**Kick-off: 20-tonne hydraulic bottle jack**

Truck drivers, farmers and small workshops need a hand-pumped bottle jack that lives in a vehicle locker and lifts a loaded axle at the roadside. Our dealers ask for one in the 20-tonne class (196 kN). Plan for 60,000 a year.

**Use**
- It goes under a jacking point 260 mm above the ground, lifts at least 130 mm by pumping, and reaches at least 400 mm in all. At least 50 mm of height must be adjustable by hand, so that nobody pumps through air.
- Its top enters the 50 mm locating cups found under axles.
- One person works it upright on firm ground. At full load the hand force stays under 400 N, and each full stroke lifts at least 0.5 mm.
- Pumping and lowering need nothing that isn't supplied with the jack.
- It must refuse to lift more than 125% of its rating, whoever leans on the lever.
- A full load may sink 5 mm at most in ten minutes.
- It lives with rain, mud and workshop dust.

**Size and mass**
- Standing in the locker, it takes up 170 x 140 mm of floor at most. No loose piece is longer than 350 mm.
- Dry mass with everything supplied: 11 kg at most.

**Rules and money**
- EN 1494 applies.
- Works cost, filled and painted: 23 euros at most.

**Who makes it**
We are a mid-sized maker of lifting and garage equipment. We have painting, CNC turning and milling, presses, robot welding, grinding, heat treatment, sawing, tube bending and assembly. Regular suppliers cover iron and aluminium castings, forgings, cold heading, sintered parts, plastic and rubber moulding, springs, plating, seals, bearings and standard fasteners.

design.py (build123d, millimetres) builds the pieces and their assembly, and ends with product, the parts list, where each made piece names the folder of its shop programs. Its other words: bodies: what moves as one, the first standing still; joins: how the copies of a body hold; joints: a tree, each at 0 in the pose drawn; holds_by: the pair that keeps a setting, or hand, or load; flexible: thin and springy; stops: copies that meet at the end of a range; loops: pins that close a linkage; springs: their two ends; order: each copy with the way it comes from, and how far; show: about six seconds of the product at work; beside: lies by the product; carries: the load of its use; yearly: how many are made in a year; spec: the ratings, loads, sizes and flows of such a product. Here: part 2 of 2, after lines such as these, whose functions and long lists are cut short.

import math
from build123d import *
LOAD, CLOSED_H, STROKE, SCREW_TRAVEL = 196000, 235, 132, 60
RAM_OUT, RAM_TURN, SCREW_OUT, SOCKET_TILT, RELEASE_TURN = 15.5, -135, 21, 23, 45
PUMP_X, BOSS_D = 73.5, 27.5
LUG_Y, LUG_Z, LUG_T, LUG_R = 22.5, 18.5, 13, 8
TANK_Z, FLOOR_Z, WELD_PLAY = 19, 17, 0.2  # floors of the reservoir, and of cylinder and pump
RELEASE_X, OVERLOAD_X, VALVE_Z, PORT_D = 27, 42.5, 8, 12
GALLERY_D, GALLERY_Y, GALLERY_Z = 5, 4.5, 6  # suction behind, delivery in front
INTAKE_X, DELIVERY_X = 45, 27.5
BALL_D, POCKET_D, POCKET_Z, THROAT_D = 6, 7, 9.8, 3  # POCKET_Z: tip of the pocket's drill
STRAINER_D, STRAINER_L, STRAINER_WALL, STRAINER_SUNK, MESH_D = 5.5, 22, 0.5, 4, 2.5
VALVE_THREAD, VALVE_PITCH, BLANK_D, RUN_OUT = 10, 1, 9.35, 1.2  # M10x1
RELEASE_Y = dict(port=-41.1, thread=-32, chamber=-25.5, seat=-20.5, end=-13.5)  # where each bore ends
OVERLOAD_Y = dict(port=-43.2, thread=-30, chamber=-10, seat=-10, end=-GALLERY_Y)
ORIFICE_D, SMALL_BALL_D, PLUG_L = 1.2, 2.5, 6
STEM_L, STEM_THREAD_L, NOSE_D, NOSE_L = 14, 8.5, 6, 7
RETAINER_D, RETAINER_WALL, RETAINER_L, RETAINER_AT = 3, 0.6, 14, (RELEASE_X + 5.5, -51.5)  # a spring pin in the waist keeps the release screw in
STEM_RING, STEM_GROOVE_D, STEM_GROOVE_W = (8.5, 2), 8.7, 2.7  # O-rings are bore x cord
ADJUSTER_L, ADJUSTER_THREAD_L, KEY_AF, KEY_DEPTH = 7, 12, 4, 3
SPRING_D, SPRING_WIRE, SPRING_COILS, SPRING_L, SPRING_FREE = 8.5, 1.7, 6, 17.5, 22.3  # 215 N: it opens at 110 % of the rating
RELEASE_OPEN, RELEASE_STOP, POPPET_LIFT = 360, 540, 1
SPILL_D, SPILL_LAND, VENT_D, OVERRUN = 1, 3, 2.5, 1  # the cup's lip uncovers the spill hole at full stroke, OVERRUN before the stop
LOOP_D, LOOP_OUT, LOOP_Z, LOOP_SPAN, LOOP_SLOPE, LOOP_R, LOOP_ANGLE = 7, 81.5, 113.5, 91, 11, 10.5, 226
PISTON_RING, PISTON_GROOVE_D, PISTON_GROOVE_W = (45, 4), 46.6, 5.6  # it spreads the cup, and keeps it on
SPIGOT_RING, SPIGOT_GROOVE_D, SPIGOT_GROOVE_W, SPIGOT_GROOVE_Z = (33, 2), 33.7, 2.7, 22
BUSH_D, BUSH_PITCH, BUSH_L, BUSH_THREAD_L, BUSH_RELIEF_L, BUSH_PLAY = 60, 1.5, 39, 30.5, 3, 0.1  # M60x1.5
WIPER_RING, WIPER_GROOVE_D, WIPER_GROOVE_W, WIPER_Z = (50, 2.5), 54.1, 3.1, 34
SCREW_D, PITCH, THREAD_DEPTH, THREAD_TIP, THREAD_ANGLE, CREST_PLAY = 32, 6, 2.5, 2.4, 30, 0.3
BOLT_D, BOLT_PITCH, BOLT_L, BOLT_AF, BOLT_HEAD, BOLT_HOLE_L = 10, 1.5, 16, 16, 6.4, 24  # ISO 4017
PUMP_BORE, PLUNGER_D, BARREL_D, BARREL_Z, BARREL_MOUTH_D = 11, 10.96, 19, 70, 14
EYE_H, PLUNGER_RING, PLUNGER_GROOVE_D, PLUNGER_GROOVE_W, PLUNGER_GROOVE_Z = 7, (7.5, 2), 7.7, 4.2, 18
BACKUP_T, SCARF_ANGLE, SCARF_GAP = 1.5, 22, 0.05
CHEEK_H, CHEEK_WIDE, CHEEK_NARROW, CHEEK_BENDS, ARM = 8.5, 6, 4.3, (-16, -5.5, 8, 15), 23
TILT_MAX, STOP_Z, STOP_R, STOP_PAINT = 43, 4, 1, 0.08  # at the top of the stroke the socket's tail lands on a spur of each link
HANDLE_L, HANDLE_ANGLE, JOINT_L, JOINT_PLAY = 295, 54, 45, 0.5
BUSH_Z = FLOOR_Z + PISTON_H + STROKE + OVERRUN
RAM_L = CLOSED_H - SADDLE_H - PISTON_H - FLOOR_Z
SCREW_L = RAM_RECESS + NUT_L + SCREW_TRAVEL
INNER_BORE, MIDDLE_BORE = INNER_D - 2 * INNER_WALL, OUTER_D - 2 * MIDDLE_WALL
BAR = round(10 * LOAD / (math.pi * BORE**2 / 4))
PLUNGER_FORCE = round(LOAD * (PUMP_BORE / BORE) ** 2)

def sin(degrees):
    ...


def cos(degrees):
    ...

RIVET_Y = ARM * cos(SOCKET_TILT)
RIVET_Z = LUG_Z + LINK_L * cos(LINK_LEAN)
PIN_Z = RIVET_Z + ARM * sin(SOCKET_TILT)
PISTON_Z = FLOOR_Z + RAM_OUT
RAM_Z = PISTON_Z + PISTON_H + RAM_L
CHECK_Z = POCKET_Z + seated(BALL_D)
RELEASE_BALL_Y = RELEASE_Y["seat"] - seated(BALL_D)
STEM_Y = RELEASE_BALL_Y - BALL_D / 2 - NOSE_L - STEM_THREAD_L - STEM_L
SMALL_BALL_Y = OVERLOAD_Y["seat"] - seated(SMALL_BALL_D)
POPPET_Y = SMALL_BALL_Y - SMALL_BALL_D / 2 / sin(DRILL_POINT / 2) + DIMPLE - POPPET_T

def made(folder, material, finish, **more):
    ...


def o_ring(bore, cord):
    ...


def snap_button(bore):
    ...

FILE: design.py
def thread(male, start, end, d=VALVE_THREAD, pitch=VALVE_PITCH):
    return {"male": male, "d": d, "pitch": pitch, "from": start, "to": end}


def put(*copies, way=(0, 0, 1), travel=30, **more):
    return {"put": list(copies), "from": way, "travel": travel, **more}


def ball_joint(name, at, axis, lift, **more):
    return {"name": name, "type": "slide", "on": "body", "moves": name, "at": at, "axis": axis, "range": [0, lift], "holds_by": "load", **more}

def flow(start, end, valve, lift, bar, **more):
    return {"of": "hydraulic oil", "bar": bar, "in": start, "out": end, "open": {valve: lift, **more}, "shut": {valve: 0}}


RED, BLACK, S355 = "#d8101c paint", "black paint", "structural steel S355"
FRONT, RIGHT, LEFT, BELOW = (0, -1, 0), (1, 0, 0), (-1, 0, 0), (0, 0, -1)
ALONG_HANDLE = (cos(HANDLE_ANGLE), sin(HANDLE_ANGLE), 0)
PUMP_DOWN, PUMP_UP = -SOCKET_TILT, TILT_MAX - SOCKET_TILT
SCREW_RANGE = [-360 * SCREW_OUT / PITCH, 360 * (SCREW_TRAVEL - SCREW_OUT) / PITCH]
CHECK_LIFT, RELEASE_LIFT = FLOOR_Z - CHECK_Z - BALL_D / 2, VALVE_PITCH * RELEASE_OPEN / 360
INTAKE, IN_PUMP, IN_CYLINDER = [INTAKE_X, 3 * GALLERY_Y, TANK_Z + 10], [PUMP_X, 0, FLOOR_Z + 4], [0, 0, FLOOR_Z + 8]

product = {
    "name": "Welded hydraulic bottle jack, 20 t",
    "yearly": 60000,
    "pieces": {  # the fill of 0.47 L of ISO VG 22 oil is not drawn
        "Base": made("base", S355, RED, threads=[thread(False, (x, y["port"], VALVE_Z), (x, y["thread"], VALVE_Z)) for x, y in ((RELEASE_X, RELEASE_Y), (OVERLOAD_X, OVERLOAD_Y))]),
        "Passage plug": made("passage_plug", "mild steel S235", RED),
        "Cylinder": made("cylinder", S355, RED, threads=[thread(False, (0, 0, BUSH_Z + BUSH_THREAD_L), (0, 0, BUSH_Z + BUSH_RELIEF_L), BUSH_D, BUSH_PITCH)]),  # cold-drawn E355+SR, 450 MPa
        "Reservoir": made("reservoir", "steel DC01", RED),
        "Carrying loop": made("loop", "mild steel S235", RED),
        "Filler plug": made("filler_plug", "rubber NBR", "black rubber"),
        "Guide bush": made("bush", "ductile iron", "blackened steel", threads=[thread(True, (0, 0, 0), (0, 0, BUSH_THREAD_L + BUSH_PITCH), BUSH_D, BUSH_PITCH)]),
        "Ram": made("ram", "alloy steel 42CrMo4", "polished steel"),
        "Piston": made("piston", "ductile iron", "blackened steel"),
        "Piston cup": made("cup", "PA6", "white plastic", flexible=True),
        "Extension screw": made("screw", "alloy steel 42CrMo4", RED, inside="blackened steel"),  # the thread is masked, and stays black
        "Pump barrel": made("barrel", S355, RED),
        "Plunger": made("plunger", "steel C45", "polished steel"),
        "Socket right": made("socket_right", "case-hardening steel 16MnCr5", RED),
        "Socket left": made("socket_left", "case-hardening steel 16MnCr5", RED),
        "Link": made("link", "alloy steel 42CrMo4", RED),
        "Inner link": made("inner_link", "alloy steel 42CrMo4", RED),
        "Rivet": made("rivet", "bolt steel 23MnB4", RED, set=True),
        "Pivot pin": made("pin", "alloy steel 42CrMo4", "zinc steel"),
        "Release screw": made("release_screw", "bolt steel 23MnB4", RED, threads=[thread(True, (0, 0, -STEM_L - RUN_OUT), (0, 0, -STEM_L - STEM_THREAD_L))]),
        "Overload screw": made("overload_screw", "cold-heading steel C10C", "zinc steel", threads=[thread(True, (0, 0, -ADJUSTER_L - RUN_OUT), (0, 0, -ADJUSTER_L - ADJUSTER_THREAD_L))]),
        "Poppet": made("poppet", "cold-heading steel C10C", "steel"),
        "Overload spring": made("spring", "spring steel", "steel"),
        "Overload cap": made("cap", "TPU", "#e0362c plastic"),
        "Handle inner tube": made("inner_tube", "steel C45", BLACK),
        "Handle middle tube": made("middle_tube", S355, BLACK),
        "Handle grip tube": made("grip_tube", "mild steel S235", BLACK),
        "Release key": made("release_key", "cold-heading steel C10C", BLACK),
        "Valve ball": {"bought": f"BALL {BALL_D}"},
        "Overload ball": {"bought": f"BALL {SMALL_BALL_D}"},
        "Piston O-ring": o_ring(*PISTON_RING),
        "Spigot O-ring": o_ring(*SPIGOT_RING),
        "Wiper O-ring": o_ring(*WIPER_RING),
        "Plunger O-ring": o_ring(*PLUNGER_RING),
        "Stem O-ring": o_ring(*STEM_RING),
        "Plunger back-up ring": {"bought": f"scarf-cut back-up ring {PLUNGER_GROOVE_D} x {PUMP_BORE} x {BACKUP_T}", "material": "PA6", "finish": "white plastic", "flexible": True},
        "Strainer": {"bought": f"thimble strainer {STRAINER_D} x {STRAINER_L}, mesh 0.15", "material": "stainless steel 304", "finish": "steel"},
        "Inner snap button": snap_button(INNER_BORE),
        "Middle snap button": snap_button(MIDDLE_BORE),
        "Retaining pin": {"bought": f"slotted spring pin ISO8752 {RETAINER_D} x {RETAINER_L}", "material": "spring steel", "finish": "zinc steel"},
        "Stop washer": {"bought": "large washer ISO7093 M10, 30 x 2.5", "material": "mild steel", "finish": "zinc steel"},
        "Stop bolt": {"bought": f"ISO4017 M{BOLT_D}x{BOLT_L}"},
        "Split pin": {"bought": "opened split pin ISO1234 2 x 12", "material": "mild steel", "finish": "zinc steel", "flexible": True},
    },
    "bodies": {
        "body": ["Base-1"],
        "ram": ["Ram-1", "Piston-1", "Piston cup-1", "Piston O-ring-1", "Spigot O-ring-1"],
        "saddle": ["Extension screw-1", "Stop washer-1", "Stop bolt-1"],
        "plunger": ["Plunger-1", "Plunger O-ring-1", "Plunger back-up ring-1"],
        "socket": ["Socket right-1", "Socket left-1", "Rivet-1", "Pivot pin-1", "Split pin-1"],  # each pivot pin floats in all its eyes
        "links": ["Link-1", "Inner link-1", "Pivot pin-2", "Split pin-2"],
        "release": ["Release screw-1", "Stem O-ring-1"],
        "inlet ball": ["Valve ball-1"],
        "delivery ball": ["Valve ball-2"],
        "release ball": ["Valve ball-3"],
        "overload": ["Overload ball-1", "Poppet-1"],  # its screw is set once, on the test stand, and counts as body
    },

    "joins": [  # MAG welds; the one round the cylinder fills its bevel, with a leg of 6 on the floor
        *[[copy, "Base-1", "weld"] for copy in ("Passage plug-1", "Passage plug-2", "Cylinder-1", "Pump barrel-1", "Reservoir-1")],
        ["Reservoir-1", "Cylinder-1", "weld"],
        ["Carrying loop-1", "Reservoir-1", "weld"],
        ["Socket left-1", "Socket right-1", "weld"],
        ["Release key-1", "Handle grip tube-1", "weld"],
        ["Stop bolt-1", "Extension screw-1", "glue"],  # thread locker
        ["Guide bush-1", "Cylinder-1", "glue"],  # thread sealant, which a spanner breaks
        ["Piston-1", "Ram-1", "press"],
        ["Piston O-ring-1", "Piston-1", "snap"],  # stretched over the heel
        ["Strainer-1", "Base-1", "press"],
        ["Retaining pin-1", "Base-1", "press"],
        ["Overload cap-1", "Base-1", "press"],
        ["Filler plug-1", "Reservoir-1", "snap"],
        ["Inner snap button-1", "Handle inner tube-1", "snap"],
        ["Middle snap button-1", "Handle middle tube-1", "snap"],
        ["Rivet-1", "Socket left-1", "stake"],
    ],
    "joints": [
        # The oil couples the lift to the plunger (26 : 1) and holds a load; the seal's friction holds only the bare ram
        {"name": "lift", "type": "slide", "on": "body", "moves": "ram", "at": [0, 0, PISTON_Z], "axis": [0, 0, 1], "range": [-RAM_OUT, STROKE + OVERRUN - RAM_OUT], "holds_by": ["Piston cup-1", "Cylinder-1"]},
        {"name": "screw", "type": "screw", "on": "ram", "moves": "saddle", "at": [0, 0, RAM_Z], "axis": [0, 0, 1], "pitch": PITCH, "range": SCREW_RANGE},
        {"name": "plunger", "type": "slide", "on": "body", "moves": "plunger", "at": [PUMP_X, 0, BARREL_Z], "axis": [0, 0, 1]},
        # The seal's friction holds the bare socket; with the handle in it, the hand does
        {"name": "pump", "type": "hinge", "on": "plunger", "moves": "socket", "at": [PUMP_X, 0, PIN_Z], "axis": LEFT, "range": [PUMP_DOWN, PUMP_UP], "holds_by": ["Plunger O-ring-1", "Pump barrel-1"]},
        {"name": "links", "type": "hinge", "on": "body", "moves": "links", "at": [PUMP_X, LUG_Y, LUG_Z], "axis": RIGHT},
        {"name": "release", "type": "screw", "on": "body", "moves": "release", "at": [RELEASE_X, STEM_Y, VALVE_Z], "axis": FRONT, "pitch": VALVE_PITCH, "range": [0, RELEASE_STOP], "holds_by": ["Stem O-ring-1", "Base-1"]},
        ball_joint("inlet ball", [PUMP_X, GALLERY_Y, CHECK_Z], [0, 0, 1], CHECK_LIFT),
        ball_joint("delivery ball", [DELIVERY_X, -GALLERY_Y, CHECK_Z], [0, 0, 1], CHECK_LIFT),
        ball_joint("release ball", [RELEASE_X, RELEASE_BALL_Y, VALVE_Z], FRONT, RELEASE_LIFT, after={"release": RELEASE_OPEN}),
        ball_joint("overload", [OVERLOAD_X, SMALL_BALL_Y, VALVE_Z], FRONT, POPPET_LIFT),
    ],
    "loops": [{"between": ["links", "socket"], "at": [PUMP_X, RIVET_Y, RIVET_Z], "axis": RIGHT}],
    "stops": [
        {"joint": "lift", "at": -RAM_OUT, "between": ["Piston-1", "Base-1"]},
        {"joint": "lift", "at": STROKE + OVERRUN - RAM_OUT, "between": ["Piston-1", "Guide bush-1"]},  # the spill hole takes the pressure off just before
        {"joint": "screw", "at": SCREW_RANGE[0], "between": ["Extension screw-1", "Ram-1"]},
        {"joint": "screw", "at": SCREW_RANGE[1], "between": ["Stop washer-1", "Ram-1"]},
        {"joint": "pump", "at": PUMP_DOWN, "between": ["Plunger-1", "Base-1"]},
        {"joint": "pump", "at": PUMP_UP, "between": ["Link-1", "Socket right-1"]},  # and likewise on the left
        {"joint": "release", "at": 0, "between": ["Release screw-1", "Valve ball-3"]},
        {"joint": "release", "at": RELEASE_STOP, "between": ["Release screw-1", "Retaining pin-1"]},
    ],
    "springs": [{"copy": "Overload spring-1", "from": ["overload", [OVERLOAD_X, POPPET_Y, VALVE_Z]], "to": ["body", [OVERLOAD_X, POPPET_Y - SPRING_L, VALVE_Z]]}],

    "order": [
        put("Base-1"),
        put("Passage plug-1", "Passage plug-2", way=RIGHT),
        put("Valve ball-1", "Valve ball-2"),  # each seat is first coined by a blow on a spare ball
        put("Cylinder-1"),
        put("Pump barrel-1"),
        put("Strainer-1"),
        put("Reservoir-1", travel=200),
        put("Carrying loop-1", way=(cos(LOOP_ANGLE), sin(LOOP_ANGLE), 0)),
        {"group": "piston", "steps": [put("Piston-1"), put("Spigot O-ring-1"), put("Piston cup-1", way=BELOW), put("Piston O-ring-1", way=BELOW)]},
        {"group": "ram", "steps": [
            put("Ram-1"),
            put("Extension screw-1", travel=SCREW_L, lead=PITCH, at=[0, 0, RAM_Z]),
            put("Stop washer-1", way=BELOW, travel=RAM_L),
            put("Stop bolt-1", way=BELOW, travel=RAM_L),
            put("@piston", way=BELOW)]},
        put("@ram", travel=200),
        {"group": "guide", "steps": [put("Guide bush-1"), put("Wiper O-ring-1")]},
        put("@guide", travel=100),
        put("Valve ball-3", way=FRONT, travel=40),
        {"group": "release", "steps": [put("Release screw-1"), put("Stem O-ring-1", way=FRONT)]},
        put("@release", way=FRONT, travel=40),
        put("Retaining pin-1"),
        put("Overload ball-1", way=FRONT, travel=60),
        put("Poppet-1", way=FRONT, travel=60),
        put("Overload spring-1", way=FRONT, travel=60),
        {"group": "adjuster", "steps": [put("Overload screw-1"), put("Stem O-ring-2", way=FRONT)]},
        put("@adjuster", way=FRONT, travel=40),
        {"group": "plunger", "steps": [put("Plunger-1"), put("Plunger back-up ring-1", way=BELOW), put("Plunger O-ring-1", way=BELOW)]},
        put("@plunger", travel=60),
        {"group": "lever", "steps": [put("Socket right-1"), put("Socket left-1", way=LEFT), put("Link-1", way=BELOW), put("Inner link-1", way=BELOW), put("Rivet-1", way=RIGHT)]},
        put("@lever", travel=40),
        put("Pivot pin-1", "Pivot pin-2", way=RIGHT),
        put("Split pin-1", "Split pin-2", travel=15),
        put("Filler plug-1", way=(0, 1, 0)),
        put("Overload cap-1", way=FRONT),
        {"group": "grip", "steps": [put("Handle grip tube-1"), put("Release key-1", way=ALONG_HANDLE)]},
        {"group": "middle", "steps": [put("Handle middle tube-1"), put("Middle snap button-1", way=ALONG_HANDLE, travel=60)]},
        {"group": "inner", "steps": [put("Handle inner tube-1"), put("Inner snap button-1", way=ALONG_HANDLE, travel=60)]},
        put("@grip", "@middle", "@inner"),
    ],
    # In use the three tubes are snapped together and plugged into the socket
    "beside": ["Handle inner tube-1", "Inner snap button-1", "Handle middle tube-1", "Middle snap button-1", "Handle grip tube-1", "Release key-1"],
    "carries": [{"on": ["Extension screw-1"], "newtons": LOAD}],
    "show": [
        {"move": {"screw": SCREW_RANGE[1] * 0.6}, "seconds": 0.9},
        *[step for k in (1, 2, 3, 4) for step in (
            {"move": {"pump": PUMP_UP, "inlet ball": CHECK_LIFT, "delivery ball": 0}, "seconds": 0.4},
            {"move": {"pump": PUMP_DOWN, "inlet ball": 0, "delivery ball": CHECK_LIFT, "lift": k * (STROKE - RAM_OUT) / 4}, "seconds": 0.5})],
        {"move": {"delivery ball": 0, "release": RELEASE_OPEN}, "seconds": 0.5},
        {"move": {"release ball": RELEASE_LIFT, "lift": -RAM_OUT}, "seconds": 1.2},
    ],
    "spec": {
        "grams": 8800,
        "loads": [{"on": "Extension screw-1", "newtons": LOAD, "way": BELOW}, {"in": "Cylinder-1", "bar": BAR}, {"in": "Pump barrel-1", "bar": BAR},
                  {"joint": "pump", "newton_metres": round(PLUNGER_FORCE * ARM / 1000)}],
        "work": [{"drive": "pump", "by": "arm", "out": "plunger", "travel": 15, "newtons": PLUNGER_FORCE}],
        "flows": [
            flow(INTAKE, IN_PUMP, "inlet ball", CHECK_LIFT, 1),
            flow(IN_PUMP, IN_CYLINDER, "delivery ball", CHECK_LIFT, BAR),
            flow(IN_CYLINDER, INTAKE, "release ball", RELEASE_LIFT, BAR, release=RELEASE_OPEN),
            flow(IN_PUMP, INTAKE, "overload", POPPET_LIFT, BAR),
        ],
    },
}
